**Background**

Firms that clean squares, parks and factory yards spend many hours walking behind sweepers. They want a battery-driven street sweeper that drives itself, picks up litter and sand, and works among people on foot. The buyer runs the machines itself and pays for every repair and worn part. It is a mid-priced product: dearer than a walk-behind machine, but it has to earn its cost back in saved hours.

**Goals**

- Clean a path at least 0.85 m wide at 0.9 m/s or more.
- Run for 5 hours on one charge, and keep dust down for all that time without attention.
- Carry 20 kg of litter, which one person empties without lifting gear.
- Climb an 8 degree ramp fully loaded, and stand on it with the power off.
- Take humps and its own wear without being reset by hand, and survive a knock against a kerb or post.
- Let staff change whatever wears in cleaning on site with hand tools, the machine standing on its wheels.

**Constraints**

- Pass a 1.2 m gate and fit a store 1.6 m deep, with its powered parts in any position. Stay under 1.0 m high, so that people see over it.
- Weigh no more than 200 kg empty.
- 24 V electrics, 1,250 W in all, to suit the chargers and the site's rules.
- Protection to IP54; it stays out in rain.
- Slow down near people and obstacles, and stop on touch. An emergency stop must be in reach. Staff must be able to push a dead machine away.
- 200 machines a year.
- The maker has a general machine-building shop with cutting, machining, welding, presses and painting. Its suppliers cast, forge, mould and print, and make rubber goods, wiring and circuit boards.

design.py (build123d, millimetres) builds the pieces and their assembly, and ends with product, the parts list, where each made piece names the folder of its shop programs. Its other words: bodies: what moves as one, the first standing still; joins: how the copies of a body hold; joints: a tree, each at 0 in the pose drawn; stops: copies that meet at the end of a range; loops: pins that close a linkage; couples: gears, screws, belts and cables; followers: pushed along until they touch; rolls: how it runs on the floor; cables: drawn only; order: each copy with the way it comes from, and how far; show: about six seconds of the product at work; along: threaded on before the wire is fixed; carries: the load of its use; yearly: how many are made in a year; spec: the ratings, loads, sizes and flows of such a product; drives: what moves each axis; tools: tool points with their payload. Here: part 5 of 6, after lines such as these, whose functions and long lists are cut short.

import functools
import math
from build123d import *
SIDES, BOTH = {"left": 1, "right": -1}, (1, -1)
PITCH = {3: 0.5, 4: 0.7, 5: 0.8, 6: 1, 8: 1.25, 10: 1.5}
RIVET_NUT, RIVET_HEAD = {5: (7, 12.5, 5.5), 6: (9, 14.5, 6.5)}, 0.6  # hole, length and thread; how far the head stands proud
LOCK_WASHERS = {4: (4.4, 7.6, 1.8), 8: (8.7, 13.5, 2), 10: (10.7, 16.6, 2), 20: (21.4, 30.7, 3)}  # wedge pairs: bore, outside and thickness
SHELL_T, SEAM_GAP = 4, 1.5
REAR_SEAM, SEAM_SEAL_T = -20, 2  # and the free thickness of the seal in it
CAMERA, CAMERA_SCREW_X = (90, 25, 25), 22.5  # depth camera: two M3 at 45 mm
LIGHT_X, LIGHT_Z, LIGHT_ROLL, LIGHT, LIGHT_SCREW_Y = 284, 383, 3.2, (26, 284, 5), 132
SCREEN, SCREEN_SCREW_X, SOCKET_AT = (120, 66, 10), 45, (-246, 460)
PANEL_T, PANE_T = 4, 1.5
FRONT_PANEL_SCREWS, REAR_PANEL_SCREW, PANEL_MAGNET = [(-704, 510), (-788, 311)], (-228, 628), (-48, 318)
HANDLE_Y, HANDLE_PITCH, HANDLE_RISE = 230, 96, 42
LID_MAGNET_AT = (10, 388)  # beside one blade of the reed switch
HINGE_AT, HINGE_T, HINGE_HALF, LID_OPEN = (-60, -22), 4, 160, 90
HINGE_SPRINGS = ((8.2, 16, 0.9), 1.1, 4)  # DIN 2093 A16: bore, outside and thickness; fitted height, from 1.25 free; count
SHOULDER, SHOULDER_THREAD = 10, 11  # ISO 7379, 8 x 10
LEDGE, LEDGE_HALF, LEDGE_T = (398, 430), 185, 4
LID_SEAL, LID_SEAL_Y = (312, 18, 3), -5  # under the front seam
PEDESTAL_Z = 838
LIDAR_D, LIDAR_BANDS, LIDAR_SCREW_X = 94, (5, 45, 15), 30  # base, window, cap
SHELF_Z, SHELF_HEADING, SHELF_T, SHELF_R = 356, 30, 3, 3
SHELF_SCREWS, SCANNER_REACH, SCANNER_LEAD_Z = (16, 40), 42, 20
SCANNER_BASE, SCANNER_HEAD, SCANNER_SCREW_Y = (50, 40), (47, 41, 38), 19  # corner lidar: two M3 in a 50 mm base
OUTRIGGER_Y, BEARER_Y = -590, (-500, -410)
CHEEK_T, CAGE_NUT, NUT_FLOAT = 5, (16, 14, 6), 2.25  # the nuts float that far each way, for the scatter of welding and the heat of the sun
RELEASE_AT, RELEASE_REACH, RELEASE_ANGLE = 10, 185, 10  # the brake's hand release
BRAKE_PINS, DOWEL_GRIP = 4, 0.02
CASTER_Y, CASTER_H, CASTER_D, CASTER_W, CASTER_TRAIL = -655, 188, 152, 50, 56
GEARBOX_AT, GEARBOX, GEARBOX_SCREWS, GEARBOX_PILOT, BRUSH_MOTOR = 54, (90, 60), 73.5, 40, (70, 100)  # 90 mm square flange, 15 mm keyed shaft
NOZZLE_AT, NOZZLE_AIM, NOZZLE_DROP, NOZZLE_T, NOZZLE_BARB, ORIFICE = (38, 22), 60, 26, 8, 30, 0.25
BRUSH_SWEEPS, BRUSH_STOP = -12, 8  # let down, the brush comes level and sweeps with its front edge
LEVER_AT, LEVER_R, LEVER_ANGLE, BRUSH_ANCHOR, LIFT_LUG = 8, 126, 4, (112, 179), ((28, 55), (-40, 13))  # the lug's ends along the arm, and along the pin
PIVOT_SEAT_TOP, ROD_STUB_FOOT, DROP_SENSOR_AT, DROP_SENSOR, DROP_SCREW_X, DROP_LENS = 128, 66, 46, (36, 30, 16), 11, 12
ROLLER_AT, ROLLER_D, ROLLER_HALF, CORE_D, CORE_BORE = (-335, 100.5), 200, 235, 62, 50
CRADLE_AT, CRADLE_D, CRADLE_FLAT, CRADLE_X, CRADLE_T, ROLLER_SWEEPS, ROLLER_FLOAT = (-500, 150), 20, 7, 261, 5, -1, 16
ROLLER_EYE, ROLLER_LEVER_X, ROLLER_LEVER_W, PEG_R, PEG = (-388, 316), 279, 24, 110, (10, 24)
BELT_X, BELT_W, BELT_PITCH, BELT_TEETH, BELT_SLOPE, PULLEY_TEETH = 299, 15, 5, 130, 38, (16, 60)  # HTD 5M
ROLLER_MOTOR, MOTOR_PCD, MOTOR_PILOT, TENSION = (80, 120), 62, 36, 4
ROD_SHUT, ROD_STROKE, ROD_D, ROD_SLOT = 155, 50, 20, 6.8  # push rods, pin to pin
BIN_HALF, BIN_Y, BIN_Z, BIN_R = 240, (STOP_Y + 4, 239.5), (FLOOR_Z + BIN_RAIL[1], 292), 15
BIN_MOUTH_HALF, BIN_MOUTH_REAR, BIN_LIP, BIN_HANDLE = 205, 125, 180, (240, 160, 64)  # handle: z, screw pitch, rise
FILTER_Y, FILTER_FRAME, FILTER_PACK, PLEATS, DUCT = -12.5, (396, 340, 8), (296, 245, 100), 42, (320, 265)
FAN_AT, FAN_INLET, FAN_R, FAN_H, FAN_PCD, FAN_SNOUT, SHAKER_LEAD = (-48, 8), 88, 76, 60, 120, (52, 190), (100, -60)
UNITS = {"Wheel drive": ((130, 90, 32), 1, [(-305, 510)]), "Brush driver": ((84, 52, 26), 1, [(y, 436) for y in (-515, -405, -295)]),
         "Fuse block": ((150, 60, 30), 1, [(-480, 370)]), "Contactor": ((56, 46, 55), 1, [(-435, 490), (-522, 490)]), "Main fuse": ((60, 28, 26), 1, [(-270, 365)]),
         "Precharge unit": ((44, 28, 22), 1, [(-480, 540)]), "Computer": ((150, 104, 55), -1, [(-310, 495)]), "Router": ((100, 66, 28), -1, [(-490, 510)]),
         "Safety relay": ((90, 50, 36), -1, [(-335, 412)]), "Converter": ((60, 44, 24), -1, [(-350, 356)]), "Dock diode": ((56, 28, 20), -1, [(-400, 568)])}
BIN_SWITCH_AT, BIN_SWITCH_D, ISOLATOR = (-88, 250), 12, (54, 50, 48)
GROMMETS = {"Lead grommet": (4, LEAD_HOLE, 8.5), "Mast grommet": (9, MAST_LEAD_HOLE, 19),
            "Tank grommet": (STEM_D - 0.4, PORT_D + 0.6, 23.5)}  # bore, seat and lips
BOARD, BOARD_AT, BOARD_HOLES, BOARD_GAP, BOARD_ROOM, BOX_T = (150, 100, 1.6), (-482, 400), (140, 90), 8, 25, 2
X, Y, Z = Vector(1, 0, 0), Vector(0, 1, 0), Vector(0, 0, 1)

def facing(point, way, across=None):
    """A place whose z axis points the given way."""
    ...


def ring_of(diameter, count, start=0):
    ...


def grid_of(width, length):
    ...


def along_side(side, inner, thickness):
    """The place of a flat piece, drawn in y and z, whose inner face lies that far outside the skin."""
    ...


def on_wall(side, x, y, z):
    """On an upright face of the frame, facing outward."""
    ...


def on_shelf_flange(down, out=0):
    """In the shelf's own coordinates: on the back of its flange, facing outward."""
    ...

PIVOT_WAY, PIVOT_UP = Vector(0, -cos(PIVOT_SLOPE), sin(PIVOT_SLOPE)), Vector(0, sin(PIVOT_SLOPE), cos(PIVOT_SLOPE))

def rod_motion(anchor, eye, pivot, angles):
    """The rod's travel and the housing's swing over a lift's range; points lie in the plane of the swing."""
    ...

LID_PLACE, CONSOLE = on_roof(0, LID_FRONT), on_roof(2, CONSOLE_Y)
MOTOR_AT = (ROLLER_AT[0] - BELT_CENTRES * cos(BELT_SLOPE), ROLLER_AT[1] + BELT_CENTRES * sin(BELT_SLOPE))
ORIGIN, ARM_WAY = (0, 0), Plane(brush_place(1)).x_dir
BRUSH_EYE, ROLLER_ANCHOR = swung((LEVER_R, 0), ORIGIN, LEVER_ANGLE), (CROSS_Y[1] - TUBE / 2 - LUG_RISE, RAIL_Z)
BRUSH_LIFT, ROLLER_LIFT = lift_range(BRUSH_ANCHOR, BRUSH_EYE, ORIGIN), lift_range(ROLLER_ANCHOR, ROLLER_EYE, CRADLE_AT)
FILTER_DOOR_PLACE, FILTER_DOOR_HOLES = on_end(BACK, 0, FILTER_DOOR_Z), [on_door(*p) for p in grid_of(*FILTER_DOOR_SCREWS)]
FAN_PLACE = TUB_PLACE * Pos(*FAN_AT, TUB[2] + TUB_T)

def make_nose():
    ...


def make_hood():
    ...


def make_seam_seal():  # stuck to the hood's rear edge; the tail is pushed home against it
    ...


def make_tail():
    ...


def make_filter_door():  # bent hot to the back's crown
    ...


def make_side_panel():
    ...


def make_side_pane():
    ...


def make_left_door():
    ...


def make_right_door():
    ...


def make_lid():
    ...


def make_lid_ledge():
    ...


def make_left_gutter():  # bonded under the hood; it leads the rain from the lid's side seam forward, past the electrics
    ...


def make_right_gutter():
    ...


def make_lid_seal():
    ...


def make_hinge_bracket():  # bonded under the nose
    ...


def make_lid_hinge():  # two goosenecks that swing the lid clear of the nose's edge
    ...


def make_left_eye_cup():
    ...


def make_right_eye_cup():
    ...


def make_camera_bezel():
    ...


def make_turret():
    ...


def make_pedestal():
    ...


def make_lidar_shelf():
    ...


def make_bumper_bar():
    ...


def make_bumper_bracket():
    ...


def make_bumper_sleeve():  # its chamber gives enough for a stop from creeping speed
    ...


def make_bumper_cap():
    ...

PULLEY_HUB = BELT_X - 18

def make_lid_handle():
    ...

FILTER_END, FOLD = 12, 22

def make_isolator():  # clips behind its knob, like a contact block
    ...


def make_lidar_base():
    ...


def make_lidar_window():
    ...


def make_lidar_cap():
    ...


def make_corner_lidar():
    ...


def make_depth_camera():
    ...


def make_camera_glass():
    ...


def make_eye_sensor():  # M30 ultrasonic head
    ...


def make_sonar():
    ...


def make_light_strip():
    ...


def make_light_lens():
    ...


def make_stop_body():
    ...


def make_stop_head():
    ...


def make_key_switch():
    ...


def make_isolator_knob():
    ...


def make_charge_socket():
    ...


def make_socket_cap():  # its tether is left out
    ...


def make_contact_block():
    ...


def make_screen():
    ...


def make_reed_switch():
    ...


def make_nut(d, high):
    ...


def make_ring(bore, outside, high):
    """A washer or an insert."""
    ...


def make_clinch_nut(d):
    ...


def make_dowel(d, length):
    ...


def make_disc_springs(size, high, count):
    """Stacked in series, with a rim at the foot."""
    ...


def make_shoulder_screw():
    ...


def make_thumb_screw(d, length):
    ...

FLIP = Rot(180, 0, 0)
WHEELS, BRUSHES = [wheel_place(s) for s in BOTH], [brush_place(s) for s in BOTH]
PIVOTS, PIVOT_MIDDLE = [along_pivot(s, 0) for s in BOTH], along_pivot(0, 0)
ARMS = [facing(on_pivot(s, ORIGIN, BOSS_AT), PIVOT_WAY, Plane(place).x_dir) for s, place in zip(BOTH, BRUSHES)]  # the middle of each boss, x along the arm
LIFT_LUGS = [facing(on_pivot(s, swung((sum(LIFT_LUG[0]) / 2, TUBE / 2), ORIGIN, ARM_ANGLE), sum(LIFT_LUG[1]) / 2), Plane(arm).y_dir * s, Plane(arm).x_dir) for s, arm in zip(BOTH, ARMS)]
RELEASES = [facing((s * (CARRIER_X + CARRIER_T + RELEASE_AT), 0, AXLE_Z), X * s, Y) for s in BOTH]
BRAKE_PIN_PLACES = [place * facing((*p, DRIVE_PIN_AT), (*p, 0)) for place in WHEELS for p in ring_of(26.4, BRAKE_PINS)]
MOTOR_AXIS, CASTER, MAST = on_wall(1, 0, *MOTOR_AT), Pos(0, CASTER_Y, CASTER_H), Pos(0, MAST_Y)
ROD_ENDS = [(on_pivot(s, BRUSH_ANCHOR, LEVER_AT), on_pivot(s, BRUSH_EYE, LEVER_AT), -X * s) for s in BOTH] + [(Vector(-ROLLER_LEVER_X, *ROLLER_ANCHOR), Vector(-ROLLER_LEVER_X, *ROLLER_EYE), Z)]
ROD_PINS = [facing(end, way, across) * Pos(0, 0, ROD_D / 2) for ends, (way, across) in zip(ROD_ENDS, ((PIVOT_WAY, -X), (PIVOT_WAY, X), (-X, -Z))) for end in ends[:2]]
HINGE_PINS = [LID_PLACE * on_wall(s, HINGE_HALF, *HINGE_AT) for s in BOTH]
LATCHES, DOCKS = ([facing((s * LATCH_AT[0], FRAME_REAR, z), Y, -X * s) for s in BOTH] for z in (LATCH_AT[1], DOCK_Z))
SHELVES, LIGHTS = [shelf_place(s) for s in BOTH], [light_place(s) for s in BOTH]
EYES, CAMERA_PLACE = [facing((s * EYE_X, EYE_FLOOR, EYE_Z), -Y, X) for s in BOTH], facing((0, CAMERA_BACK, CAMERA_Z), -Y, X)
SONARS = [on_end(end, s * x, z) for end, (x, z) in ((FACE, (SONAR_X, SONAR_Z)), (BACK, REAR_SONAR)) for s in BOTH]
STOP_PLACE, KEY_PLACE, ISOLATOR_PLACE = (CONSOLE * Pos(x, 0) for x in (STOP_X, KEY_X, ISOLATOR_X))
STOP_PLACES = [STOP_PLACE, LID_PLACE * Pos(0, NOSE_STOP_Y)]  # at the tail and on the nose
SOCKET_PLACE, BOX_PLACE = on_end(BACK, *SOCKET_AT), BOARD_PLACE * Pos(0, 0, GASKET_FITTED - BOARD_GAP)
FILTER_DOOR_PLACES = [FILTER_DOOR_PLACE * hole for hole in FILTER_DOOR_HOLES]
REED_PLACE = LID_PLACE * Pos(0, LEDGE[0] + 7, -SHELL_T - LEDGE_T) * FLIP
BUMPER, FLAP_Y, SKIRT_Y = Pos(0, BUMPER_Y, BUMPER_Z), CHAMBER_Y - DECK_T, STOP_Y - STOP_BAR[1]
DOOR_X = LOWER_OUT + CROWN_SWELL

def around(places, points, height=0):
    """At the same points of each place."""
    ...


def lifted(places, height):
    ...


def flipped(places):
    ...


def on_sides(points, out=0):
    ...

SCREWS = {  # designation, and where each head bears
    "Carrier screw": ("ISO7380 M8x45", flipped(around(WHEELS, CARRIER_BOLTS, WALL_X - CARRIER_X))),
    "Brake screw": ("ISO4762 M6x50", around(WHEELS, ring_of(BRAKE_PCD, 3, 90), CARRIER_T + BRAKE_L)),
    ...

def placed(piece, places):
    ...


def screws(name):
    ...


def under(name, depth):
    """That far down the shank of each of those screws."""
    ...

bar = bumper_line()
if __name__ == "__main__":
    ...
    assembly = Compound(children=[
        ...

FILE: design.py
        on_wall(1, DOOR_X, 0, 0) * make_left_door(),  # Left roller door-1
        on_wall(-1, DOOR_X, 0, 0) * make_right_door(),  # Right roller door-1
        *screws("Lower side screw"),  # Lower side screw
        *screws("Door screw"),  # Door screw
        Location() * make_nose(),  # Nose-1
        Location() * make_hood(),  # Hood-1
        Location() * make_seam_seal(),  # Seam seal-1
        Location() * make_tail(),  # Tail-1

        FILTER_DOOR_PLACE * make_filter_door(),  # Filter door-1
        *placed(make_thumb_screw(4, 8), lifted(FILTER_DOOR_PLACES, SHELL_T)),  # Filter door knob
        *placed(make_side_panel(), [along_side(s, 0, PANEL_T) for s in BOTH]),  # Side panel
        *placed(make_side_pane(), [along_side(s, PANEL_T, PANE_T) for s in BOTH]),  # Side pane
        *placed(make_dowel(20, SHELL_T), on_sides([PANEL_MAGNET], -SHELL_T)),  # Panel magnet
        *screws("Nose screw"),  # Nose screw
        *screws("Hood screw"),  # Hood screw
        *screws("Tail screw"),  # Tail screw
        *screws("Panel screw"),  # Panel screw
        LID_PLACE * make_lid(),  # Lid-1
        LID_PLACE * make_lid_hinge(),  # Lid hinge-1
        LID_PLACE * make_hinge_bracket(),  # Hinge bracket-1
        LID_PLACE * make_lid_ledge(),  # Lid ledge-1
        *screws("Ledge screw"),  # Ledge screw
        *placed(make_nut(4, 5), flipped(under("Ledge screw", SHELL_T + LEDGE_T))),  # Ledge nut
        LID_PLACE * make_left_gutter(),  # Left gutter-1
        LID_PLACE * make_right_gutter(),  # Right gutter-1
        LID_PLACE * Pos(0, LID_SEAL_Y, -SHELL_T - LID_SEAL[2]) * make_lid_seal(),  # Lid seal-1
        LID_PLACE * Location((0, HANDLE_Y, 0), (0, 0, 90)) * make_lid_handle(),  # Lid handle-1
        LID_PLACE * Pos(*LID_MAGNET_AT, -SHELL_T) * FLIP * make_dowel(15, 6),  # Lid magnet-1
        REED_PLACE * make_reed_switch(),  # Lid switch-1
        *placed(make_disc_springs(*HINGE_SPRINGS), lifted(HINGE_PINS, HINGE_T)),  # Hinge spring
        *placed(make_ring(8.4, 16, 1.6), lifted(HINGE_PINS, SHOULDER - 1.6)),  # Hinge washer
        *placed(make_shoulder_screw(), HINGE_PINS),  # Hinge screw
        *placed(make_nut(6, 7), flipped(lifted(HINGE_PINS, -HINGE_T))),  # Hinge nut
        *screws("Lid screw"),  # Lid screw
        *screws("Lid handle screw"),  # Lid handle screw

        Location() * make_left_eye_cup(),  # Left eye cup-1
        Location() * make_right_eye_cup(),  # Right eye cup-1
        *placed(make_eye_sensor(), EYES),  # Eye sensor
        *placed(make_nut(30, 5), flipped(lifted(EYES, -3))),  # Eye nut
        Location() * make_camera_bezel(),  # Camera bezel-1
        CAMERA_PLACE * make_depth_camera(),  # Depth camera-1
        CAMERA_PLACE * make_camera_glass(),  # Camera glass-1
        *placed(make_sonar(), SONARS),  # Sonar
        *placed(make_light_strip(), LIGHTS),  # Light strip
        *placed(make_light_lens(), LIGHTS),  # Light lens
        *placed(make_lidar_shelf(), SHELVES),  # Lidar shelf
        *placed(make_clinch_nut(4), [place * on_shelf_flange(down, SHELF_T) for place in SHELVES for down in SHELF_SCREWS]),  # Shelf nut
        *placed(make_corner_lidar(), around(SHELVES, [(SCANNER_REACH, 0)])),  # Corner lidar
        MAST * make_turret(),  # Turret-1
        MAST * make_pedestal(),  # Pedestal-1
        MAST * Pos(0, 0, PEDESTAL_Z) * make_lidar_base(),  # Roof lidar-1
        MAST * Pos(0, 0, PEDESTAL_Z) * make_lidar_window(),  # Roof lidar window-1
        MAST * Pos(0, 0, PEDESTAL_Z) * make_lidar_cap(),  # Roof lidar cap-1
        *placed(make_stop_body(), STOP_PLACES),  # Stop button
        *placed(make_stop_head(), STOP_PLACES),  # Stop button head
        KEY_PLACE * make_key_switch(),  # Key switch-1
        SOCKET_PLACE * make_charge_socket(),  # Charge socket-1
        SOCKET_PLACE * make_socket_cap(),  # Socket cap-1
        ISOLATOR_PLACE * make_isolator_knob(),  # Isolator knob-1
        ISOLATOR_PLACE * make_isolator(),  # Isolator-1
        *placed(make_nut(22, 5), flipped(lifted([STOP_PLACE, KEY_PLACE, ISOLATOR_PLACE], -SHELL_T) + lifted([SOCKET_PLACE], -SHELL_T - 0.15) + lifted(STOP_PLACES[1:], -SHELL_T))),  # Panel nut
        *placed(make_contact_block(), [STOP_PLACE, KEY_PLACE, STOP_PLACES[1]]),  # Contact block
        CONSOLE * make_screen(),  # Screen-1
        *screws("Camera screw"),  # Camera screw
        *screws("Light screw"),  # Light screw
        *placed(make_nut(3, 4), flipped(under("Light screw", LIGHT[2] - 2 + SHELL_T + 0.1))),  # Light nut
        *screws("Shelf screw"),  # Shelf screw
        *screws("Corner lidar screw"),  # Corner lidar screw
        *screws("Roof lidar screw"),  # Roof lidar screw
        *screws("Mast screw"),  # Mast screw
        *screws("Screen screw"),  # Screen screw
        Location() * make_bumper_bracket(),  # Bumper bracket-1
        BUMPER * make_bumper_bar(),  # Bumper bar-1
        BUMPER * make_bumper_sleeve(),  # Bumper sleeve-1
        *placed(make_bumper_cap(), [BUMPER * facing(bar @ end, (bar % end) * way, Z.cross(bar % end)) for end, way in ((1, 1), (0, -1))]),  # Bumper cap
        *screws("Bumper screw"),  # Bumper screw
    ])


# ======== The product

WHITE, GREY, BLACK, RUBBER = "#f4f5f7 plastic", "#3b3e46 plastic", "#141518 plastic", "black rubber"
STEEL, ALUMINIUM, SHEET_ALUMINIUM, STAINLESS, ACETAL = "mild steel S235", "aluminium 6061-T6", "aluminium 5052-H32", "stainless steel 304", "acetal (POM)"
FRAME_PIECES = ["Deck", "Side plate", "Rail", "Cross tube", "Short outrigger", "Long outrigger", "Axle post", "Front post", "Post cap", "Brace", "Rear post", "Hoop tube",
                "Mast foot", "Mast", "Front cheek", "Rear cheek", "Battery tray", "Caster pad", "Front plate", "Bin rail", "Stop bar", "Bay end", "Latch ear", "Rod lug",
                "Rod stub", "Pivot plate", "Pivot seat", "Bearer", "Caster bracket", "Battery post", "Bin guide", "Filter hook"]
SWINGING_PIECES = ["Left brush arm", "Right brush arm", "Arm tube", "Arm boss", "Lift lug", "Brush lever", "Drive arm", "Idler arm", "Idler plate", "Roller lever"]


def made(names, material, finish):
    return {name: {"folder": name.lower().replace(" ", "_"), "material": material, "finish": finish} for name in names}


def bought(name, material, finish, grams, *threads):
    return {"bought": name, "material": material, "finish": finish, "grams": grams} | ({"threads": [t for some in threads for t in some]} if threads else {})


def thread(d, points, start, end, male=False, pitch=None):
    """Threads along z at those points."""
    return [{"male": male, "d": d, "pitch": pitch or PITCH[d], "from": [*p, start], "to": [*p, end]} for p in points]


def xyz(vector):
    return [round(v, 4) for v in Vector(vector)]


def way_of(place):
    return Plane(place).z_dir


def copies(name, *numbers):
    """The copies with those numbers; of a screw, all."""
    return [f"{name}-{k}" for k in numbers or range(1, len(SCREWS[name][1]) + 1)]


def ones(*names, k=1):
    return [f"{name}-{k}" for name in names]


def half(name, k, count=None):
    """The left (1) or right (2) half of a piece's copies."""
    count = count or len(SCREWS[name][1]) // 2
    return copies(name, *range((k - 1) * count + 1, k * count + 1))


def join(kind, piece, *others):
    return [[piece, other, kind] for other in others]


def put(names, way=None, travel=None):
    return {"put": names} | ({"from": xyz(way), "travel": travel} if way is not None else {})


def put_along(names, *moves):
    return {"put": names, "path": [xyz(move) for move in moves]}


def drive_in(name, k=None, travel=None):
    """Steps for a set of screws, or one side's, each along its own axis."""
    size, places = SCREWS[name]
    steps = {}
    for copy in half(name, k) if k else copies(name):
        steps.setdefault(tuple(xyz(way_of(places[int(copy.split("-")[-1]) - 1]))), []).append(copy)
    return [put(names, way, travel or float(size.split("x")[-1]) + 2) for way, names in steps.items()]


def group(name, steps, *moves):
    """What is built aside, and its way in."""
    return [{"group": name, "steps": steps}, put_along(["@" + name], *moves)]


def hinge(name, on, moves, at, axis, **more):
    return {"name": name, "type": "hinge", "on": on, "moves": moves, "at": xyz(at), "axis": xyz(axis), **more}


CENTRE = [(0, 0)]
STATOR_UNIT = "wound stator for a 24 V 300 W outer-rotor servo hub motor, 27 slots, with Hall and encoder board"
BRAKE_UNIT, CASTER_UNIT = "spring-applied brake 24 V 25 W, 32 N m, with latching hand release", "swivel castor 150 x 50 rubber, 300 kg, plate 130 x 104"
GEARMOTOR_UNIT, ROD_UNIT = "DC gear motor 24 V 90 W, 30:1, 105 rpm, sealed, 90 mm flange", f"electric linear actuator 24 V 2 A, 500 N, 10 mm/s, stroke {ROD_STROKE}, with end switches and potentiometer"
MOTOR_UNIT, FAN_UNIT = "DC motor 24 V 250 W, 1800 rpm, IP54", "radial fan 24 V 50 W, brushless motor"
LIDAR_UNIT, CAMERA_UNIT, LIGHT_UNIT = "3D lidar, 16 lines, 12 V 9 W", "depth camera 90 x 25 x 25, USB, 5 V 2 W", "LED direction strip 24 V 4 W, blue, IP67"
STOP_UNIT, PIPE_UNIT, LEVEL_UNIT = "emergency stop button 22 mm, twist to release", "suction pipe with strainer and grommet", "float level switch 5 V with grommet"
SWITCH_UNIT = "coded magnetic safety switch M12 x 1, 24 V, two channels, sure to 12 mm"

PIECES = {
    **made(FRAME_PIECES + SWINGING_PIECES + ["Bumper bracket", "Bumper bar", "Clamp bar", "Cross strip", "Side strip"], STEEL, "black paint"),
    **made(["Nose", "Hood", "Tail", "Filter door", "Side panel", "Lid", "Lid ledge", "Turret"], "ASA", WHITE),
    **made(["Left lower side", "Right lower side", "Left roller door", "Right roller door", "Filter hood", "Belt guard", "Board cover"], "ABS", GREY),
    **made(["Side pane"], "acrylic", BLACK),
    **made(["Left eye cup", "Right eye cup", "Camera bezel"], "PA12", BLACK),
    **made(["Lidar shelf"], STEEL, "#f4f5f7 paint"),
    **made(["Pedestal"], ALUMINIUM, "#f4f5f7 paint"),
    **made(["Power plate", "Control plate", "Pump deck", "Shaker bar", "Lid hinge"], SHEET_ALUMINIUM, "aluminium"),
    **made(["Inner cover", "Outer cover", "Brush hub", "Bearing housing", "Roller hub", "Bin bar"], ALUMINIUM, "aluminium"),
    **made(["Rim", "Hinge bracket"], STEEL, "zinc steel"),
    **made(["Axle", "Carrier", "Drive stub", "Idler stub", "Cradle shaft", "Pivot pin", "Lever collar"], "steel C45", "zinc steel"),
    **made(["Tank strap", "Bin latch", "Brush washer"], STAINLESS, "stainless steel"),
    **made(["Arm bush", "Lever bush", "Cradle bush"], ACETAL, BLACK),
    **made(["Rear skirt", "Side skirt", "Battery mat", "Lid seal"], "rubber EPDM", RUBBER),
    **made(["Front flap"], "rubber NR", "#5a1620 rubber"),
    **made(["Bin buffer", "Tank pad", "Clamp pad", "Board gasket"], "foam", RUBBER),
    **made(["Bin"], "HDPE", GREY),
    **made(["Water tank"], "HDPE", "#e8e8e0 plastic"),
    **made(["Controller board"], "FR4", "green plastic"),
    **{name: {"bought": size, "finish": "stainless steel"} for name, (size, _) in SCREWS.items()},
    **{f"{name} nut": {"bought": f"ISO10511 M{d}"} for name, d in (("Bin magnet", 3), ("Ledge", 4), ("Post", 5), ("Latch", 6), ("Hinge", 6), ("Light", 3))},
    **{f"{name} washer": {"bought": f"ISO7089 M{d}"} for name, d in (("Bin handle", 6), ("Strap", 5), ("Latch", 8), ("Hinge", 8))},
    "Brake pin": {"bought": "ISO2338 5x8"}, "Brush pin": {"bought": "ISO2338 5x12"}, "Drive tooth": {"bought": "ISO2338 6x60"},
    "Lift peg": {"bought": "ISO2338 10x24"}, "Latch stop": {"bought": "ISO2338 5x8"}, "Side skirt nut": {"bought": "CLINCH M5"},
    "Rod clip": {"bought": "DIN6799 5"}, "Flap nut": {"bought": "CLINCH M5"}, "Shelf nut": {"bought": "CLINCH M4"},
    "Axle nut": {"bought": "ISO4035 M20x1.5"}, "Door insert": {"bought": "INSERT M4x4"}, "Panel magnet": {"bought": "MAGNET 20x4"},
    **{f"{name} bearing {ring} ring": bought(f"stainless ball bearing {number}-2RS{play}", "stainless steel 440C", "steel", grams * share)
       for name, number, play, grams in (("Inboard", 6005, " C3", 80), ("Outboard", 6004, " C3", 70), ("Roller", 6204, "", 110)) for ring, share in (("inner", 0.3), ("outer", 0.7))},
    "Axle key": bought("parallel key DIN6885 A 6 x 6 x 14", "steel C45", "steel", 3.5),
    "Pulley key": bought("parallel key DIN6885 A 6 x 6 x 20", "steel C45", "steel", 5),
    "Circlip": bought("internal circlip DIN472 47 x 1.75", "spring steel", "blackened steel", 6),
    **{f"{name} washer": bought("large washer ISO7093 M8", "steel", "zinc steel", 6) for name in ("Stub", "Cradle", "Bin bar")},
    "Rod pin": bought("grooved clevis pin 6 x 23", "steel", "zinc steel", 6),
    **{f"{name} screw": bought("shoulder screw 8 x 10, M6, ISO 7379, 12.9", "steel", "zinc steel", 11, thread(6, CENTRE, 0, -SHOULDER_THREAD, True)) for name in ("Latch", "Hinge")},
    "Hinge spring": bought("four disc springs DIN 2093 A, 16 x 8.2 x 0.9, in series, 600 N as fitted", "spring steel 51CrV4", "zinc steel", 4),
    "Latch spring": bought("five disc springs DIN 2093 B, 16 x 8.2 x 0.6, in series, 245 N as fitted", "spring steel 51CrV4", "zinc steel", 3.5),
    **{name: bought(f"weld-on cage nut M{d}, floating {NUT_FLOAT} mm", "steel", "steel", 7, thread(d, CENTRE, 0, CAGE_NUT[2])) for name, d in (("Shell nut", 4), ("Side panel nut", 5))},
    **{f"{name} lock washer": bought("wedge lock washer pair M{}, {} x {} x {}".format(d, *LOCK_WASHERS[d]), "steel", "zinc steel", grams)
       for name, d, grams in (("Axle", 20, 8), ("Caster", 10, 2), ("Brush", 8, 1.3), ("Stub", 8, 1.3), ("Cradle", 8, 1.3), ("Shaker", 4, 0.4))},
    **{name: bought(f"blind rivet nut M{d}, reduced head, sheet 0.5-3, steel", "steel", "zinc steel", grams,
                    thread(d, CENTRE, RIVET_HEAD - RIVET_NUT[d][1] + RIVET_NUT[d][2], RIVET_HEAD - RIVET_NUT[d][1])) for name, d, grams in (("Rivet nut", 5, 1.6), ("Knob nut", 6, 3.4))},
    **{f"{name} saddle": bought("self-adhesive cable saddle 20 x 20 with its tie", "PA6", BLACK, 1.5) for name in ("Motor lead", "Rod lead", "Hose")},
    "Filter knob": bought("knurled thumb screw M6 x 30, with collar, head 24 x 15", "steel", "zinc steel", 31, thread(6, CENTRE, 0, -30, True)),
    "Filter door knob": bought("knurled thumb screw M4 x 8, with collar, head 16 x 10", "stainless steel", "stainless steel", 9, thread(4, CENTRE, 0, -8, True)),
    "Bin gasket": bought("self-adhesive lip seal 12 x 8, lip 1.5", "rubber EPDM", RUBBER, 42), "Bin seal": bought("self-adhesive lip seal 12 x 19, lip 1.5, trimmed", "rubber EPDM", RUBBER, 13),
    **{f"{side} gutter": bought("self-adhesive gutter profile 38 x 14", "rubber EPDM", RUBBER, 65) for side in ("Left", "Right")},
    "Seam seal": bought(f"self-adhesive closed-cell EPDM sponge strip {SHELL_T} x {SEAM_SEAL_T}, cut to length", "foam", RUBBER, 2),
    "Lead seal": bought("slit cable entry seal 124 x 10, for ten leads", "rubber EPDM", RUBBER, 6),
    "Board standoff": bought("male-female hexagon standoff M3 x 8 + 6", "brass", "brass", 1.5, thread(3, CENTRE, 0, -6, True), thread(3, CENTRE, BOARD_GAP, 1)),
    "Cover standoff": bought("male-female hexagon standoff M3 x 25 + 6", "brass", "brass", 5, thread(3, CENTRE, 0, -6, True), thread(3, CENTRE, BOARD_ROOM, BOARD_ROOM - 12)),
    "Lower side post": bought("male-female hexagon standoff M5 x 85 + 10", "steel", "zinc steel", 36, thread(5, CENTRE, 0, -10, True), thread(5, CENTRE, 85, 73)),
    "Guard post": bought("male-female hexagon standoff M5 x 45 + 5", "steel", "zinc steel", 19, thread(5, CENTRE, 0, -5, True), thread(5, CENTRE, 45, 33)),
    "Stator": bought(STATOR_UNIT, "electrical steel M400-50A", "steel", 1500), "Windings": bought(STATOR_UNIT, "copper", "copper", 700),
    "Encoder board": bought(STATOR_UNIT, "FR4", "green plastic", 20),
    "Magnet ring": bought("magnet ring, 30 poles, 152 x 28, rotor of the hub motor", "neodymium", "nickel", 420),
    "Code ring": bought("encoder code ring, 1400 lines", STAINLESS, "stainless steel", 30),
    "Tyre": bought("solid tyre band 204 x 44", "rubber NR", "#2a2c31 rubber", 500),
    "Shaft seal": bought("shaft seal DIN3760 25 x 40 x 7", "rubber NBR", RUBBER, 8),
    "Brake": bought(BRAKE_UNIT, "steel", "blackened steel", 1900), "Brake disc": bought(BRAKE_UNIT, "aluminium", "grey paint", 160),
    "Brake lever": bought(BRAKE_UNIT, "steel", "blackened steel", 150),
    "Caster plate": bought(CASTER_UNIT, "steel", "#9d9168 paint", 560), "Caster fork": bought(CASTER_UNIT, "steel", "#9d9168 paint", 1000),
    "Caster wheel": bought(CASTER_UNIT, "rubber", "#26272b rubber", 1100),
    "Brush gearmotor": bought(GEARMOTOR_UNIT, "aluminium", "aluminium", 3400, thread(6, grid_of(GEARBOX_SCREWS, GEARBOX_SCREWS), 0, 14)),
    "Brush shaft": bought(GEARMOTOR_UNIT, "steel", "steel", 140, thread(8, CENTRE, -7, 11)),
    "Side brush": bought("side brush 450, polypropylene tufts in a 204 disc", "PP", BLACK, 1300),
    "Nozzle": bought(f"misting nozzle {ORIFICE} mm, 0.06 l/min at 3 bar, with strainer and 6 mm hose barb", "stainless steel", "stainless steel", 50),
    "Push rod housing": bought(ROD_UNIT, "aluminium", "aluminium", 700), "Push rod": bought(ROD_UNIT, "stainless steel", "stainless steel", 150),
    "Main roller": bought("main brush 200 x 470, chevron rows", "PP", BLACK, 1900),
    "Roller motor": bought(MOTOR_UNIT, "steel", "black paint", 2900, thread(5, ring_of(MOTOR_PCD, 4, 45), 0, -12)),
    "Roller motor shaft": bought(MOTOR_UNIT, "steel", "steel", 45),
    "Motor pulley": bought("timing pulley HTD 5M-15, 16 teeth, bore 10", "steel", "blackened steel", 75,
                           [{"male": False, "d": 4, "pitch": PITCH[4], "from": [0, 11, PULLEY_HUB + 3], "to": [0, 5, PULLEY_HUB + 3]}]),
    "Roller pulley": bought("timing pulley HTD 5M-15, 60 teeth, bore 20 with keyway", "aluminium", "aluminium", 320),
    "Belt": bought("timing belt HTD 650-5M-15", "rubber", RUBBER, 40),
    "Bin handle": bought("bow handle 160, M6", "PA6", BLACK, 90, thread(6, [(s * BIN_HANDLE[1] / 2, 0) for s in BOTH], 0, 10)),
    "Lid handle": bought("bow handle 96, M4, chrome-plated", "zinc", "chrome", 150, thread(4, [(s * HANDLE_PITCH / 2, 0) for s in BOTH], 0, 10)),
    "Dock contact": bought("insulated charging contact 30 A", "PA6", "brass", 45),
    "Filter": bought("pleated panel filter 2.3 m2", "PP", "#d9d5c8 plastic", 1100,
                     thread(4, [(s * (FILTER_PACK[0] - FILTER_END) / 2, 0) for s in BOTH], FILTER_FRAME[2] + FILTER_PACK[2], FILTER_FRAME[2] + FILTER_PACK[2] - 12)),
    "Shaker": bought("vibration motor 24 V 10 W", "steel", "zinc steel", 160),
    "Fan": bought(FAN_UNIT, "PA6", BLACK, 750, thread(4, ring_of(FAN_PCD, 3), 0, 5.5)), "Impeller": bought(FAN_UNIT, "PA6", BLACK, 70),
    "Tank cap": bought("vented push-in tank cap 70", "rubber EPDM", "#1f5fb0 rubber", 90),
    "Suction pipe": bought(PIPE_UNIT, "PP", BLACK, 40), "Pipe grommet": bought(PIPE_UNIT, "rubber EPDM", RUBBER, 3),
    "Level sensor": bought(LEVEL_UNIT, "PP", BLACK, 60), "Sensor grommet": bought(LEVEL_UNIT, "rubber EPDM", RUBBER, 3),
    "Pump": bought("diaphragm pump 24 V 30 W, with internal bypass valve at 3 bar", "PA6", BLACK, 620), "Water valve": bought("solenoid valve 24 V 5 W, two outlets", "PA6", BLACK, 140),
    "Inertial sensor": bought("inertial sensor 5 V 0.5 W, CAN", "aluminium", "black paint", 45),
    "Drop sensor": bought("time-of-flight distance sensor 5 V 0.5 W, CAN", "PC", BLACK, 30, thread(4, [(s * DROP_SCREW_X, 0) for s in BOTH], 0, 8)),
    "Bin switch": bought(SWITCH_UNIT, "PBT-GF30", BLACK, 25, thread(BIN_SWITCH_D, CENTRE, -8, 30, True, 1)),
    "Bin magnet": bought("coded magnet 36 x 13 x 7 for a safety switch", "PBT-GF30", "#c0281e plastic", 10),
    "Bin switch nut": bought("lock nut M12 x 1", "PA6", BLACK, 1, thread(BIN_SWITCH_D, CENTRE, 0, 4, False, 1)),
    "Axle cable seal": bought("rubber cable seal 7 x 11.3", "rubber NBR", RUBBER, 1),
    "Battery": bought("lithium iron phosphate battery 12 V 120 Ah with protection board and thermistor", "steel", "#23262b paint", 13000),
    "Wheel drive": bought("dual servo drive 24 V, 2 x 15 A, 30 A peak, CAN, with brake outputs and safe torque off", "aluminium", "black paint", 480),
    "Brush driver": bought("DC motor driver 24 V 20 A, 30 A peak, with current sensing, CAN", "aluminium", "black paint", 170),
    "Fuse block": bought("sealed fuse block, one MIDI fuse and seven blade fuses on two rails, with return bar", "PA6", BLACK, 260),
    "Contactor": bought("sealed contactor 80 A with mirror contact, coil 24 V 4 W", "PA6", BLACK, 260), "Precharge unit": bought("timed precharge unit 24 V, 10 ohm", "aluminium", "black paint", 40),
    "Main fuse": bought("bolt-in fuse 80 A in its sealed holder", "PA6", BLACK, 70), "Isolator": bought("clip-on switch block of a battery isolator, 100 A", "PA6", BLACK, 120),
    "Isolator knob": bought("isolator knob for a 22 mm panel hole", "PA6", "#c0281e plastic", 30, thread(22, CENTRE, 0, -14, True, 1)),
    "Socket cap": bought("rubber cap for a charging socket", "rubber EPDM", RUBBER, 5),
    "Computer": bought("fanless computer 12 V 35 W", "aluminium", "aluminium", 1200), "Router": bought("4G router and network switch 12 V 5 W", "aluminium", "grey paint", 230),
    "Safety relay": bought("programmable safety relay 24 V 2 W, two channels, with contactor feedback", "PC", "#e3c419 plastic", 180),
    "Converter": bought("DC converter 24 V to 12 V 8 A, with remote off", "aluminium", "aluminium", 130),
    "Dock diode": bought("twin blocking diode module 24 V 40 A", "aluminium", "black paint", 70),
    "Lid magnet": {"bought": "MAGNET 15x6"}, "Lid switch": bought("reed switch 5 V, self-adhesive", "ABS", BLACK, 5),
    "Eye sensor": bought("ultrasonic sensor M30 x 1.5, 24 V 1 W", "PBT-GF30", BLACK, 70, thread(30, CENTRE, 0, -40, True, 1.5)),
    "Eye nut": bought("lock nut M30 x 1.5", "PA6", BLACK, 3, thread(30, CENTRE, 0, 5, False, 1.5)),
    "Depth camera": bought(CAMERA_UNIT, "aluminium", "#55585e paint", 68, thread(3, [(s * CAMERA_SCREW_X, 0) for s in BOTH], 0, 4)),
    "Camera glass": bought(CAMERA_UNIT, "glass", BLACK, 4),
    "Sonar": bought("push-in ultrasonic sensor 5 V 0.1 W", "TPE", BLACK, 5),
    "Light strip": bought(LIGHT_UNIT, "PC", "#2b3550 plastic", 35), "Light lens": bought(LIGHT_UNIT, "PC", "#45b8f0 plastic", 12),
    "Corner lidar": bought("2D safety lidar 24 V 4 W, 270 degrees, with protective field outputs", "PC", BLACK, 150, thread(3, [(0, s * SCANNER_SCREW_Y) for s in BOTH], 0, 8)),
    "Roof lidar": bought(LIDAR_UNIT, "aluminium", "aluminium", 420, thread(4, [(s * LIDAR_SCREW_X, 0) for s in BOTH], 0, 10)),
    "Roof lidar window": bought(LIDAR_UNIT, "PC", "#1d6a86 plastic", 130), "Roof lidar cap": bought(LIDAR_UNIT, "aluminium", "aluminium", 200),
    "Stop button": bought(STOP_UNIT, "PA6", "#e3c419 plastic", 25, thread(22, CENTRE, 0, -14, True, 1)), "Stop button head": bought(STOP_UNIT, "PA6", "#c0281e plastic", 20),
    "Key switch": bought("key switch 22 mm", "zinc", "chrome", 60, thread(22, CENTRE, 0, -14, True, 1)),
    "Charge socket": bought("charging socket 22 mm, 3 poles, 30 A", "PA6", BLACK, 35, thread(22, CENTRE, 0, -22, True, 1)),
    "Panel nut": bought("panel nut M22 x 1", "PA6", BLACK, 2, thread(22, CENTRE, 0, 5, False, 1)),
    "Contact block": bought("clip-on contact block 24 V 6 A, two contacts", "PA6", BLACK, 25),
    "Screen": bought("touch screen 4.3 inch, 12 V 3 W, IP65", "PC", BLACK, 130, thread(4, [(s * SCREEN_SCREW_X, 0) for s in BOTH], 0, 7)),
    "Bumper sleeve": bought("pressure-sensitive safety edge 24 V, hollow clip-on profile 46 x 30 for 25 mm tube", "rubber EPDM", "#24272e rubber", 415),
    **{name: bought("rubber grommet {} x {}".format(*GROMMETS[name]), "rubber EPDM", RUBBER, 2) for name in ("Lead grommet", "Mast grommet")},
    "Bumper cap": bought("end cap for the safety edge, on 25 mm tube", "rubber EPDM", "#24272e rubber", 22),
}

BODIES, JOINS, JOINTS, LOOPS, DRIVES, STOPS = {"frame": []}, [], [], [], [], []
for k, (side, s) in enumerate(SIDES.items(), 1):
    n = lambda name: f"{name}-{k}"
    arm, brush = f"{side.title()} brush arm-1", BRUSHES[k - 1]
    BODIES |= {
        f"{side} wheel": ones("Rim", "Magnet ring", "Tyre", "Inner cover", "Outer cover", "Code ring", "Shaft seal", "Brake disc", "Inboard bearing outer ring",
                              "Outboard bearing outer ring", k=k) + half("Brake pin", k, BRAKE_PINS) + half("Inner hub screw", k) + half("Outer hub screw", k),
        f"{side} arm": [arm, *ones("Arm tube", "Arm boss", "Lift lug", "Brush gearmotor", "Nozzle", "Nozzle screw", k=k), *half("Arm bush", k, 2), *half("Gearmotor screw", k)],
        f"{side} brush lever": ones("Brush lever", "Lever bush", k=k), f"{side} brake release": [n("Brake lever")],
        f"{side} brush": ones("Brush shaft", "Brush hub", "Side brush", "Brush washer", "Brush lock washer", "Brush screw", "Hub set screw", k=k) + half("Brush pin", k, 2),
        f"{side} latch": [n("Bin latch")]}
    JOINTS += [hinge(f"{side} wheel", "frame", f"{side} wheel", WHEELS[k - 1].position, X),
               hinge(f"{side} brake release", "frame", f"{side} brake release", RELEASES[k - 1].position, -Z * s, range=(0, RELEASE_ANGLE), holds_by=ones("Brake", "Brake lever", k=k)),
               hinge(f"{side} brush lift", "frame", f"{side} arm", PIVOTS[k - 1].position, PIVOT_WAY * s, range=(BRUSH_LIFT[0], BRUSH_STOP)),
               hinge(f"{side} brush", f"{side} arm", f"{side} brush", brush.position, -s * way_of(brush)),
               hinge(f"{side} latch", "frame", f"{side} latch", LATCHES[k - 1].position, Y * s, range=(0, 90), holds_by=[n("Latch spring"), n("Bin latch")])]
    STOPS += [{"joint": f"{side} latch", "at": at, "between": [n("Bin latch"), stop]} for at, stop in zip((0, 90), half("Latch stop", k, 2))]
    STOPS += [{"joint": f"{side} brush lift", "at": BRUSH_STOP, "between": [n("Arm tube"), "Pivot seat-1"]}]
    DRIVES += [{"joint": f"{side} wheel", "by": [n("Stator"), n("Magnet ring")], "rated": 22, "peak": 45, "speed": 560, "brake": True},
               {"joint": f"{side} brush", "by": [n("Brush gearmotor"), n("Brush shaft")], "rated": 6.5, "peak": 13, "speed": 630}]
    # MIG fillet welds
    JOINS += join("weld", n("Side plate"), "Deck-1", "Stop bar-1", *ones("Bin rail", "Bin guide", "Bay end", "Latch ear", k=k), *half("Axle post", k, 2),
                  *half("Short outrigger", k, 2), *half("Long outrigger", k, 2))
    JOINS += join("weld", n("Rail"), "Deck-1", "Front plate-1", "Pivot plate-1", "Pivot seat-1", *ones("Front post", "Rear post", k=k), *copies("Cross tube", 1, 2, 3, 4, 5), *copies("Bearer", 1, 2),
                  *half("Short outrigger", k, 2), *half("Long outrigger", k, 2))
    JOINS += join("weld", n("Front post"), n("Post cap"), n("Brace")) + join("weld", "Hoop tube-1", n("Rear post"), n("Rear cheek")) + join("weld", n("Brace"), n("Front cheek"))
    JOINS += join("weld", f"Long outrigger-{2 * k - 1}", n("Rear cheek"), f"Axle post-{2 * k}") + join("weld", f"Long outrigger-{2 * k}", n("Front cheek"))
    JOINS += join("weld", f"Short outrigger-{2 * k - 1}", f"Axle post-{2 * k - 1}") + join("weld", "Cross tube-6", n("Rod lug")) + join("weld", n("Rear post"), n("Filter hook"))
    JOINS += join("weld", n("Battery tray"), f"Long outrigger-{2 * k - 1}", *half("Short outrigger", k, 2), *half("Battery post", k, 2))
    JOINS += join("weld", n("Arm tube"), arm, n("Arm boss"), n("Lift lug")) + join("press", n("Arm boss"), *half("Arm bush", k, 2)) + join("press", n("Brush lever"), n("Lever bush"))
    JOINS += join("press", n("Latch ear"), *half("Latch stop", k, 2)) + join("press", n("Side strip"), *half("Side skirt nut", k, 2)) + join("glue", n("Side strip"), n("Side skirt"))
    JOINS += join("glue", n("Clamp bar"), *half("Clamp pad", k, 2)) + join("glue", n("Battery mat"), n("Battery tray")) + join("glue", "Hood-1", f"{side.title()} gutter-1")
    JOINS += join("crimp", n("Rail"), n("Knob nut"), *copies("Rivet nut", 4 * k - 3, 4 * k - 2, 2 * k + 7, 2 * k + 8))  # rivet nuts fold behind the wall
    JOINS += join("crimp", n("Rear post"), *copies("Rivet nut", 4 * k - 1, 4 * k))
    JOINS += join("glue", n("Motor lead saddle"), n("Brace")) + join("glue", n("Rod lead saddle"), "Cross tube-6") + join("glue", n("Hose saddle"), "Bumper bracket-1")
    JOINS += join("glue", n("Bin seal"), n("Side plate")) + join("press", "Board cover-1", n("Lead seal"))
    JOINS += join("press", n("Axle"), n("Stator"), n("Axle cable seal")) + join("glue", n("Axle"), n("Inboard bearing inner ring"), n("Outboard bearing inner ring"))  # retaining compound
    JOINS += join("press", n("Inner cover"), n("Inboard bearing outer ring"), n("Shaft seal"), *half("Brake pin", k, BRAKE_PINS)) + join("press", n("Outer cover"), n("Outboard bearing outer ring"))
    JOINS += join("glue", n("Encoder board"), n("Stator")) + join("glue", n("Rim"), n("Magnet ring"), n("Tyre")) + join("glue", n("Outer cover"), n("Code ring"))
    JOINS += join("press", n("Brush hub"), *half("Brush pin", k, 2))
    JOINS += join("press", n("Drive tooth"), n("Roller hub")) + join("press", n("Roller bearing outer ring"), n("Bearing housing")) + join("snap", n("Circlip"), n("Bearing housing"))
    JOINS += join("press", f"{side.title()} lower side-1", *half("Door insert", k, 4)) + join("press", n("Lidar shelf"), *half("Shelf nut", k, 2))  # the inserts are melted in
    JOINS += join("glue", n("Side panel"), n("Side pane"), n("Panel magnet")) + join("magnet", n("Panel magnet"), n("Rear cheek")) + join("glue", "Nose-1", f"{side.title()} eye cup-1")
    JOINS += join("press", n("Bumper cap"), "Bumper bar-1") + join("glue", n("Tank pad"), n("Rail")) + join("glue", f"Tank pad-{k + 2}", f"Cross tube-{2 * k + 1}")
JOINS += join("weld", "Caster bracket-1", "Cross tube-3", "Cross tube-4", "Caster pad-1") + join("weld", "Mast foot-1", "Hoop tube-1", "Mast-1") + join("weld", "Rod stub-1", "Pivot plate-1", "Cross tube-6")
CAGE_NUTS = {f"{nut}-{k}": place.position for nut, names in (("Shell nut", ("Nose", "Hood", "Tail")), ("Side panel nut", ("Panel",)))
             for k, place in enumerate((place for name in names for place in SCREWS[f"{name} screw"][1]), 1)}
JOINS += [[nut, f"{'Front' if at.Y < OUTRIGGER_Y else 'Rear'} cheek-{1 if at.X > 0 else 2}", "weld"] for nut, at in CAGE_NUTS.items()]
JOINS += join("weld", "Rod lug-3", "Short outrigger-4") + join("weld", "Deck-1", "Cross tube-1", "Cross tube-2") + join("weld", "Bumper bar-1", "Bumper bracket-1")
JOINS += join("glue", "Nose-1", "Camera bezel-1", "Hinge bracket-1", "Lid seal-1") + join("glue", "Lid ledge-1", "Hood-1", "Lid switch-1") + join("glue", "Hood-1", "Seam seal-1") + join("glue", "Bin gasket-1", "Deck-1")
JOINS += join("glue", "Lid magnet-1", "Lid-1") + join("glue", "Board gasket-1", "Control plate-1") + join("press", "Idler arm-1", "Lift peg-1") + join("glue", "Bumper sleeve-1", "Bumper bar-1")
JOINS += join("glue", "Bin buffer-1", "Stop bar-1") + join("glue", "Motor lead saddle-3", "Long outrigger-2") + join("glue", "Rod lead saddle-3", "Control plate-1")
JOINS += join("snap", "Nose-1", "Sonar-1", "Sonar-2") + join("snap", "Tail-1", "Sonar-3", "Sonar-4") + join("press", "Deck-1", *copies("Flap nut", 1, 2, 3, 4, 5))
JOINS += join("press", "Water tank-1", "Tank cap-1", "Pipe grommet-1", "Sensor grommet-1") + join("press", "Pipe grommet-1", "Suction pipe-1")  # the cap pulls out by hand
JOINS += join("clamp", "Contact block-1", "Stop button-1") + join("clamp", "Contact block-2", "Key switch-1") + join("clamp", "Contact block-3", "Stop button-2") + join("clamp", "Isolator-1", "Isolator knob-1")
JOINS += join("press", "Tail-1", *copies("Door insert", 9, 10, 11, 12)) + join("press", "Charge socket-1", "Socket cap-1")  # the cap pulls off by hand
JOINS += join("press", "Filter hood-1", "Lead grommet-1") + join("press", "Mast-1", "Mast grommet-1")
JOINS += join("press", "Drive stub-1", "Drive tooth-1", "Roller bearing inner ring-1") + join("press", "Idler stub-1", "Drive tooth-2", "Roller bearing inner ring-2")

BODIES |= {
    "caster fork": ["Caster fork-1"], "caster wheel": ["Caster wheel-1"], "impeller": ["Impeller-1"],
    "roller lever": ["Roller lever-1"],
    "cradle": ones("Cradle shaft", "Drive arm", "Idler arm", "Idler plate", "Lift peg", "Lever collar", "Roller motor", "Belt", "Belt guard")
              + [screw for name in ("Cradle", "Lever", "Idler", "Housing", "Motor", "Guard") for screw in copies(f"{name} screw")]
              + [f"{name}-{k}" for name in ("Bearing housing", "Roller bearing outer ring", "Circlip", "Cradle washer", "Cradle lock washer", "Guard post") for k in (1, 2)],
    "roller": ones("Main roller", "Drive stub", "Idler stub", "Roller pulley", "Pulley key")
              + [f"{name}-{k}" for name in ("Roller hub", "Drive tooth", "Roller bearing inner ring", "Stub washer", "Stub lock washer", "Stub screw") for k in (1, 2)],
    "roller motor": ones("Roller motor shaft", "Motor pulley", "Pulley set screw"),
    "bin": ones("Bin", "Bin handle", "Bin bar", "Bin magnet")
           + [f"Bin {name}-{k}" for name in ("handle screw", "handle washer", "bar screw", "bar washer", "magnet screw", "magnet nut") for k in (1, 2)],
    "lid": ones("Lid", "Lid hinge", "Lid handle", "Lid magnet") + copies("Lid screw") + copies("Lid handle screw")}

JOINTS += [
    hinge("caster swivel", "frame", "caster fork", CASTER.position, Z), hinge("caster wheel", "caster fork", "caster wheel", (-CASTER_TRAIL, CASTER_Y, CASTER_D / 2), Y),
    hinge("roller lift", "frame", "cradle", (0, *CRADLE_AT), X, range=ROLLER_LIFT), hinge("roller", "cradle", "roller", (0, *ROLLER_AT), -X),
    hinge("roller motor", "cradle", "roller motor", (BELT_X, *MOTOR_AT), -X), hinge("fan", "frame", "impeller", FAN_PLACE.position, Z),
    hinge("lid", "frame", "lid", (LID_PLACE * Pos(0, *HINGE_AT)).position, X, range=(0, LID_OPEN), holds_by=["Hinge spring-1", "Lid hinge-1"]),
    {"name": "bin", "type": "slide", "on": "frame", "moves": "bin", "at": [0, 0, BIN_Z[0]], "axis": [0, 1, 0], "range": [0, BIN_Y[1] - BIN_Y[0]], "comes_out": True,
     "after": {"left latch": 90, "right latch": 90}}]
DRIVES += [{"joint": "roller motor", "by": ["Roller motor-1", "Roller motor shaft-1"], "rated": 1.3, "peak": 3, "speed": 10800},
           {"joint": "fan", "by": ["Fan-1", "Impeller-1"], "rated": 0.1, "peak": 0.2, "speed": 21000}]
LIFTS = [(f"{side} brush", PIVOTS[k - 1].position, PIVOT_WAY * s, (BRUSH_ANCHOR, BRUSH_EYE, ORIGIN, BRUSH_LIFT), ones("Lift lug", "Brush lever", k=k)) for k, (side, s) in enumerate(SIDES.items(), 1)]
LIFTS += [("roller", (-ROLLER_LEVER_X, *CRADLE_AT), X, (ROLLER_ANCHOR, ROLLER_EYE, CRADLE_AT, ROLLER_LIFT), ones("Lift peg", "Roller lever"))]
FOLLOWERS = [{"joint": f"{name} lift", "between": rest, "toward": -1} for name, *_, rest in LIFTS]
for k, ((name, pivot, axis, linkage, _), (anchor, eye, _)) in enumerate(zip(LIFTS, ROD_ENDS), 1):
    travel, swing = ([round(v, 2) for v in ends] for ends in rod_motion(*linkage))
    BODIES |= {f"{name} rod housing": [f"Push rod housing-{k}", f"Rod pin-{2 * k - 1}", f"Rod clip-{2 * k - 1}"], f"{name} rod": [f"Push rod-{k}", f"Rod pin-{2 * k}", f"Rod clip-{2 * k}"]}
    JOINTS += [hinge(f"{name} lever", "frame", f"{name} lever", pivot, axis, range=linkage[-1]), hinge(f"{name} rod swing", "frame", f"{name} rod housing", anchor, axis, range=swing),
               {"name": f"{name} rod", "type": "slide", "on": f"{name} rod housing", "moves": f"{name} rod", "at": xyz(eye), "axis": xyz((Vector(eye) - anchor).normalized()), "range": travel}]
    LOOPS.append({"between": [f"{name} rod", f"{name} lever"], "at": xyz(eye), "axis": xyz(axis)})
    DRIVES.append({"joint": f"{name} rod", "by": [f"Push rod housing-{k}", f"Push rod-{k}"], "rated": 500, "peak": 750, "speed": 10})
    JOINS += [[f"Rod clip-{j}", f"Rod pin-{j}", "snap"] for j in (2 * k - 1, 2 * k)]


def each_side(steps):
    """The steps for the left side, then those for the right: k is the copy's number, out points away from the middle."""
    return [step for k, s in enumerate(BOTH, 1) for step in steps(k, X * s)]


def frame_steps():
    cheek = lambda k, name, out: group(f"{name.lower()} {k}", [put([f"{name}-{k}"]), put([nut for nut, on, _ in JOINS if nut in CAGE_NUTS and on == f"{name}-{k}"], -out, 10)], out * 20)
    return [
        put(["Deck-1"]), *each_side(lambda k, out: [put([f"Side plate-{k}"], out, 20), put([f"Bin guide-{k}"], -out, 20)]), put(["Stop bar-1"], -Z, 50), put(copies("Bin rail", 1, 2), -Z, 20),
        put(copies("Rail", 1, 2), Z, 40), put(copies("Cross tube", 1, 2, 3, 4, 5) + copies("Bearer", 1, 2), Z, 40),
        *each_side(lambda k, out: [put(half("Axle post", k, 2) + ones("Bay end", "Latch ear", k=k), out, 60), put(half("Short outrigger", k, 2) + half("Long outrigger", k, 2), Z, 40)]),
        put(ones("Pivot plate", "Pivot seat"), -PIVOT_UP, 140), put(["Front plate-1"], -Y, 20), put(["Caster bracket-1"], -Z, 130), put(["Caster pad-1"], -Z, 20),
        put(["Rod stub-1"], PIVOT_UP, 60), put(["Cross tube-6"], PIVOT_UP, 20), put(copies("Rod lug", 1, 2), PIVOT_WAY, 40), put(["Rod lug-3"], -Y, 20),
        put(copies("Front post", 1, 2) + copies("Rear post", 1, 2) + copies("Battery tray", 1, 2), Z, 40), put(copies("Filter hook", 1, 2), Y, 20),
        put(copies("Post cap", 1, 2) + copies("Battery post", 1, 2, 3, 4) + ["Hoop tube-1"], Z, 40), put(["Mast foot-1"], Y, 40), put(["Mast-1"], Z, 40),
        *each_side(lambda k, out: [put([f"Brace-{k}"], out, 40), *cheek(k, "Front cheek", out), *cheek(k, "Rear cheek", out)]),
        put(copies("Flap nut", 1, 2, 3, 4, 5) + copies("Latch stop", 1, 2, 3, 4), Y, 10), *each_side(lambda k, out: [put(half("Rivet nut", k, 4), out, 15)]),
        put(copies("Rivet nut", 9, 10, 11, 12) + copies("Knob nut", 1, 2) + copies("Motor lead saddle", 1, 2), Z, 20), put(["Motor lead saddle-3"], -Z, 20),
        put(copies("Rod lead saddle", 1, 2), -PIVOT_WAY, 10)]


def pin_steps(k, travel=26):
    place = Plane(ROD_PINS[k - 1])
    return [put([f"Rod pin-{k}"], place.z_dir, travel), put([f"Rod clip-{k}"], -place.x_dir, 12)]


def roller_end_steps(k, out):
    """The drive arm or the idler plate, with its bearing, stub and hub."""
    stub, arm = [("Drive stub-1", "Drive arm-1"), ("Idler stub-1", "Idler plate-1")][k - 1]
    steps = [put([f"Bearing housing-{k}"]), put(ones("Roller bearing inner ring", "Roller bearing outer ring", k=k), out, 25), put([f"Circlip-{k}"], out, 10), put([arm], -out, 20),
             *drive_in("Housing screw", k), put([stub], -out, 70), put([f"Roller hub-{k}"], -out, 35), put([f"Drive tooth-{k}"], Y, 80)]
    if k == 1:
        steps += [put(["Roller motor-1", "Roller motor shaft-1"], -out, 50), *drive_in("Motor screw"), put(["Pulley key-1"], Z, 10), put(["Roller pulley-1", "Motor pulley-1"], out, 40),
                  *drive_in("Pulley set screw"), {"put": ["Belt-1"], "in_place": "wound"}]  # laid over the pulleys with the motor slack in its slots
    steps += [put([f"Stub washer-{k}"], out, 10), put([f"Stub lock washer-{k}"], out, 10), *drive_in("Stub screw", k)]
    if k == 1:
        steps += [put(copies("Guard post", 1, 2), out, 10), put(["Belt guard-1"], out, 60), *drive_in("Guard screw")]
    return group(f"roller end {k}", steps, out * 150)


def cradle_steps():
    washers = lambda k, out: [put([f"Cradle washer-{k}"], out, 10), put([f"Cradle lock washer-{k}"], out, 10)]
    return [put(["Cradle shaft-1"], X, 550), *roller_end_steps(1, X), *washers(1, X), *drive_in("Cradle screw"),
            *group("idler arm", [put(["Idler arm-1"]), put(["Lift peg-1"], -X, 10)], -X * 120), put(["Lever collar-1"], -X, 20), put(["Roller lever-1"], -X, 20),
            *washers(2, -X), *drive_in("Lever screw")]


def skirt_steps(k, out):
    steps = [put([f"Side strip-{k}"]), put(half("Side skirt nut", k, 2), -out, 5), put([f"Side skirt-{k}"], out, 10)]
    return group(f"side skirt {k}", steps, -Z * 60) + drive_in("Side skirt screw", k)


def brush_arm_steps(k, out):
    n = lambda *names: ones(*names, k=k)
    up, along, arm = way_of(BRUSHES[k - 1]), Plane(ARMS[k - 1]).x_dir, ["Left brush arm-1", "Right brush arm-1"][k - 1]
    steps = [put(n("Arm tube")), put(n("Arm boss"), -along, 20), put([arm], along, 20), put(n("Lift lug"), way_of(LIFT_LUGS[k - 1]), 10),
             *[put([bush], PIVOT_WAY * way, 22) for bush, way in zip(half("Arm bush", k, 2), BOTH)], put(n("Brush gearmotor", "Brush shaft"), up, 70), *drive_in("Gearmotor screw", k),
             *group(f"brush hub {k}", [put(n("Brush hub")), put(half("Brush pin", k, 2), -up, 14)], -up * 45), *drive_in("Hub set screw", k),
             put(n("Nozzle"), -along, 20), *drive_in("Nozzle screw", k)]
    lever = [put(n("Brush lever")), put(n("Lever bush"), PIVOT_WAY, 10), put(n("Push rod housing", "Push rod"), PIVOT_UP, 30), *pin_steps(2 * k)]
    return [*group(f"brush arm {k}", steps, -PIVOT_UP * 300), *group(f"brush lever {k}", lever, -PIVOT_UP * 260), put(n("Pivot pin"), -PIVOT_WAY, 90),
            *drive_in("Keeper screw", k), *pin_steps(2 * k - 1)]


def wheel_steps(k, out):
    n = lambda *names: ones(*names, k=k)
    inner = [put(n("Inner cover")), *[put([pin], way_of(BRAKE_PIN_PLACES[int(pin.split("-")[1]) - 1]), 10) for pin in half("Brake pin", k, BRAKE_PINS)],
             put(n("Shaft seal"), out, 25), put(n("Inboard bearing inner ring", "Inboard bearing outer ring"), out, 15)]
    outer = [put(n("Outer cover")), put(n("Code ring"), -out, 10), put(n("Outboard bearing inner ring", "Outboard bearing outer ring"), -out, 15)]
    rim = [put(n("Rim")), put(n("Magnet ring"), out, 40), put(n("Tyre"), out, 50)]
    carrier = [put(n("Carrier")), put(n("Brake", "Brake disc", "Brake lever"), out, 20), *drive_in("Brake screw", k)]
    steps = [put(n("Axle")), put([f"Axle key-{2 * k}"], Z, 10), put(n("Stator", "Windings", "Encoder board"), out, 50), *group(f"inner cover {k}", inner, -out * 100),
             *group(f"rim {k}", rim, out * 60), *drive_in("Inner hub screw", k), *group(f"outer cover {k}", outer, out * 20), *drive_in("Outer hub screw", k),
             put([f"Axle key-{2 * k - 1}"], Z, 10), *group(f"carrier {k}", carrier, -out * 80), put(n("Axle lock washer"), -out, 20), put(n("Axle nut"), -out, 20), put(n("Axle cable seal"), -out, 20)]
    return group(f"hub motor {k}", steps, out * 90) + drive_in("Carrier screw", k)


def lower_side_steps(k, out):
    steps = [put([["Left lower side-1", "Right lower side-1"][k - 1]]), put(half("Door insert", k, 4), out, 8)]
    return group(f"lower side {k}", steps, out * 80) + drive_in("Lower side screw", k)


def plate_steps(k, out):
    side, steps = BOTH[k - 1], [put([["Power plate-1", "Control plate-1"][k - 1]], out, 200)]
    steps += [*drive_in("Plate screw", k), put([f"{name}-{j}" for name, (_, on, places) in UNITS.items() if on == side for j in range(1, len(places) + 1)], out, 200)]
    return steps


def friction_pin_steps(name, k, out):
    return [put([f"{name} spring-{k}"], out, 8), put([f"{name} washer-{k}"], out, 8), put([f"{name} screw-{k}"], out, 22), put([f"{name} nut-{k}"], -out, 10)]


def nose_steps():
    steps = [put(["Nose-1"]), put(ones("Hinge bracket", "Lid seal"), -way_of(LID_PLACE), 20), put(ones("Left eye cup", "Right eye cup", "Camera bezel"), Y, 70), put(copies("Eye sensor", 1, 2), -Y, 100),
             put(copies("Eye nut", 1, 2), Y, 45), put(["Depth camera-1", "Camera glass-1"], -Y, 40), *drive_in("Camera screw"),
             put(["Stop button-2", "Stop button head-2"], way_of(LID_PLACE), 30), put(["Panel nut-5"], -way_of(LID_PLACE), 25), put(["Contact block-3"], -way_of(LID_PLACE), 15)]
    for k in (1, 2):
        out = way_of(SHELVES[k - 1] * on_shelf_flange(0))
        shelf = [put([f"Lidar shelf-{k}"]), put(half("Shelf nut", k, 2), out, 5), put([f"Corner lidar-{k}"], Z, 10), *drive_in("Corner lidar screw", k)]
        steps += [put([f"Sonar-{k}"], way_of(SONARS[k - 1]), 20), put(ones("Light strip", "Light lens", k=k), way_of(LIGHTS[k - 1]), 10), *drive_in("Light screw", k),
                  put(half("Light nut", k, 2), -way_of(LIGHTS[k - 1]), 8), *group(f"shelf {k}", shelf, out * 20), *drive_in("Shelf screw", k)]
    lid = [put(["Lid-1"]), put(ones("Lid hinge", "Lid magnet"), -way_of(LID_PLACE), 20), put(["Lid handle-1"], way_of(LID_PLACE), 10), *drive_in("Lid screw"), *drive_in("Lid handle screw")]
    return steps + group("lid", lid, Plane(LID_PLACE).y_dir * 150) + each_side(lambda k, out: friction_pin_steps("Hinge", k, out))


def hood_steps():
    below = -way_of(LID_PLACE)
    return [put(["Hood-1"]), put(ones("Lid ledge", "Left gutter", "Right gutter"), below, 20), *drive_in("Ledge screw"), put(copies("Ledge nut", 1, 2, 3) + ["Lid switch-1"], below, 12),
            put(["Seam seal-1"], Y, 10)]
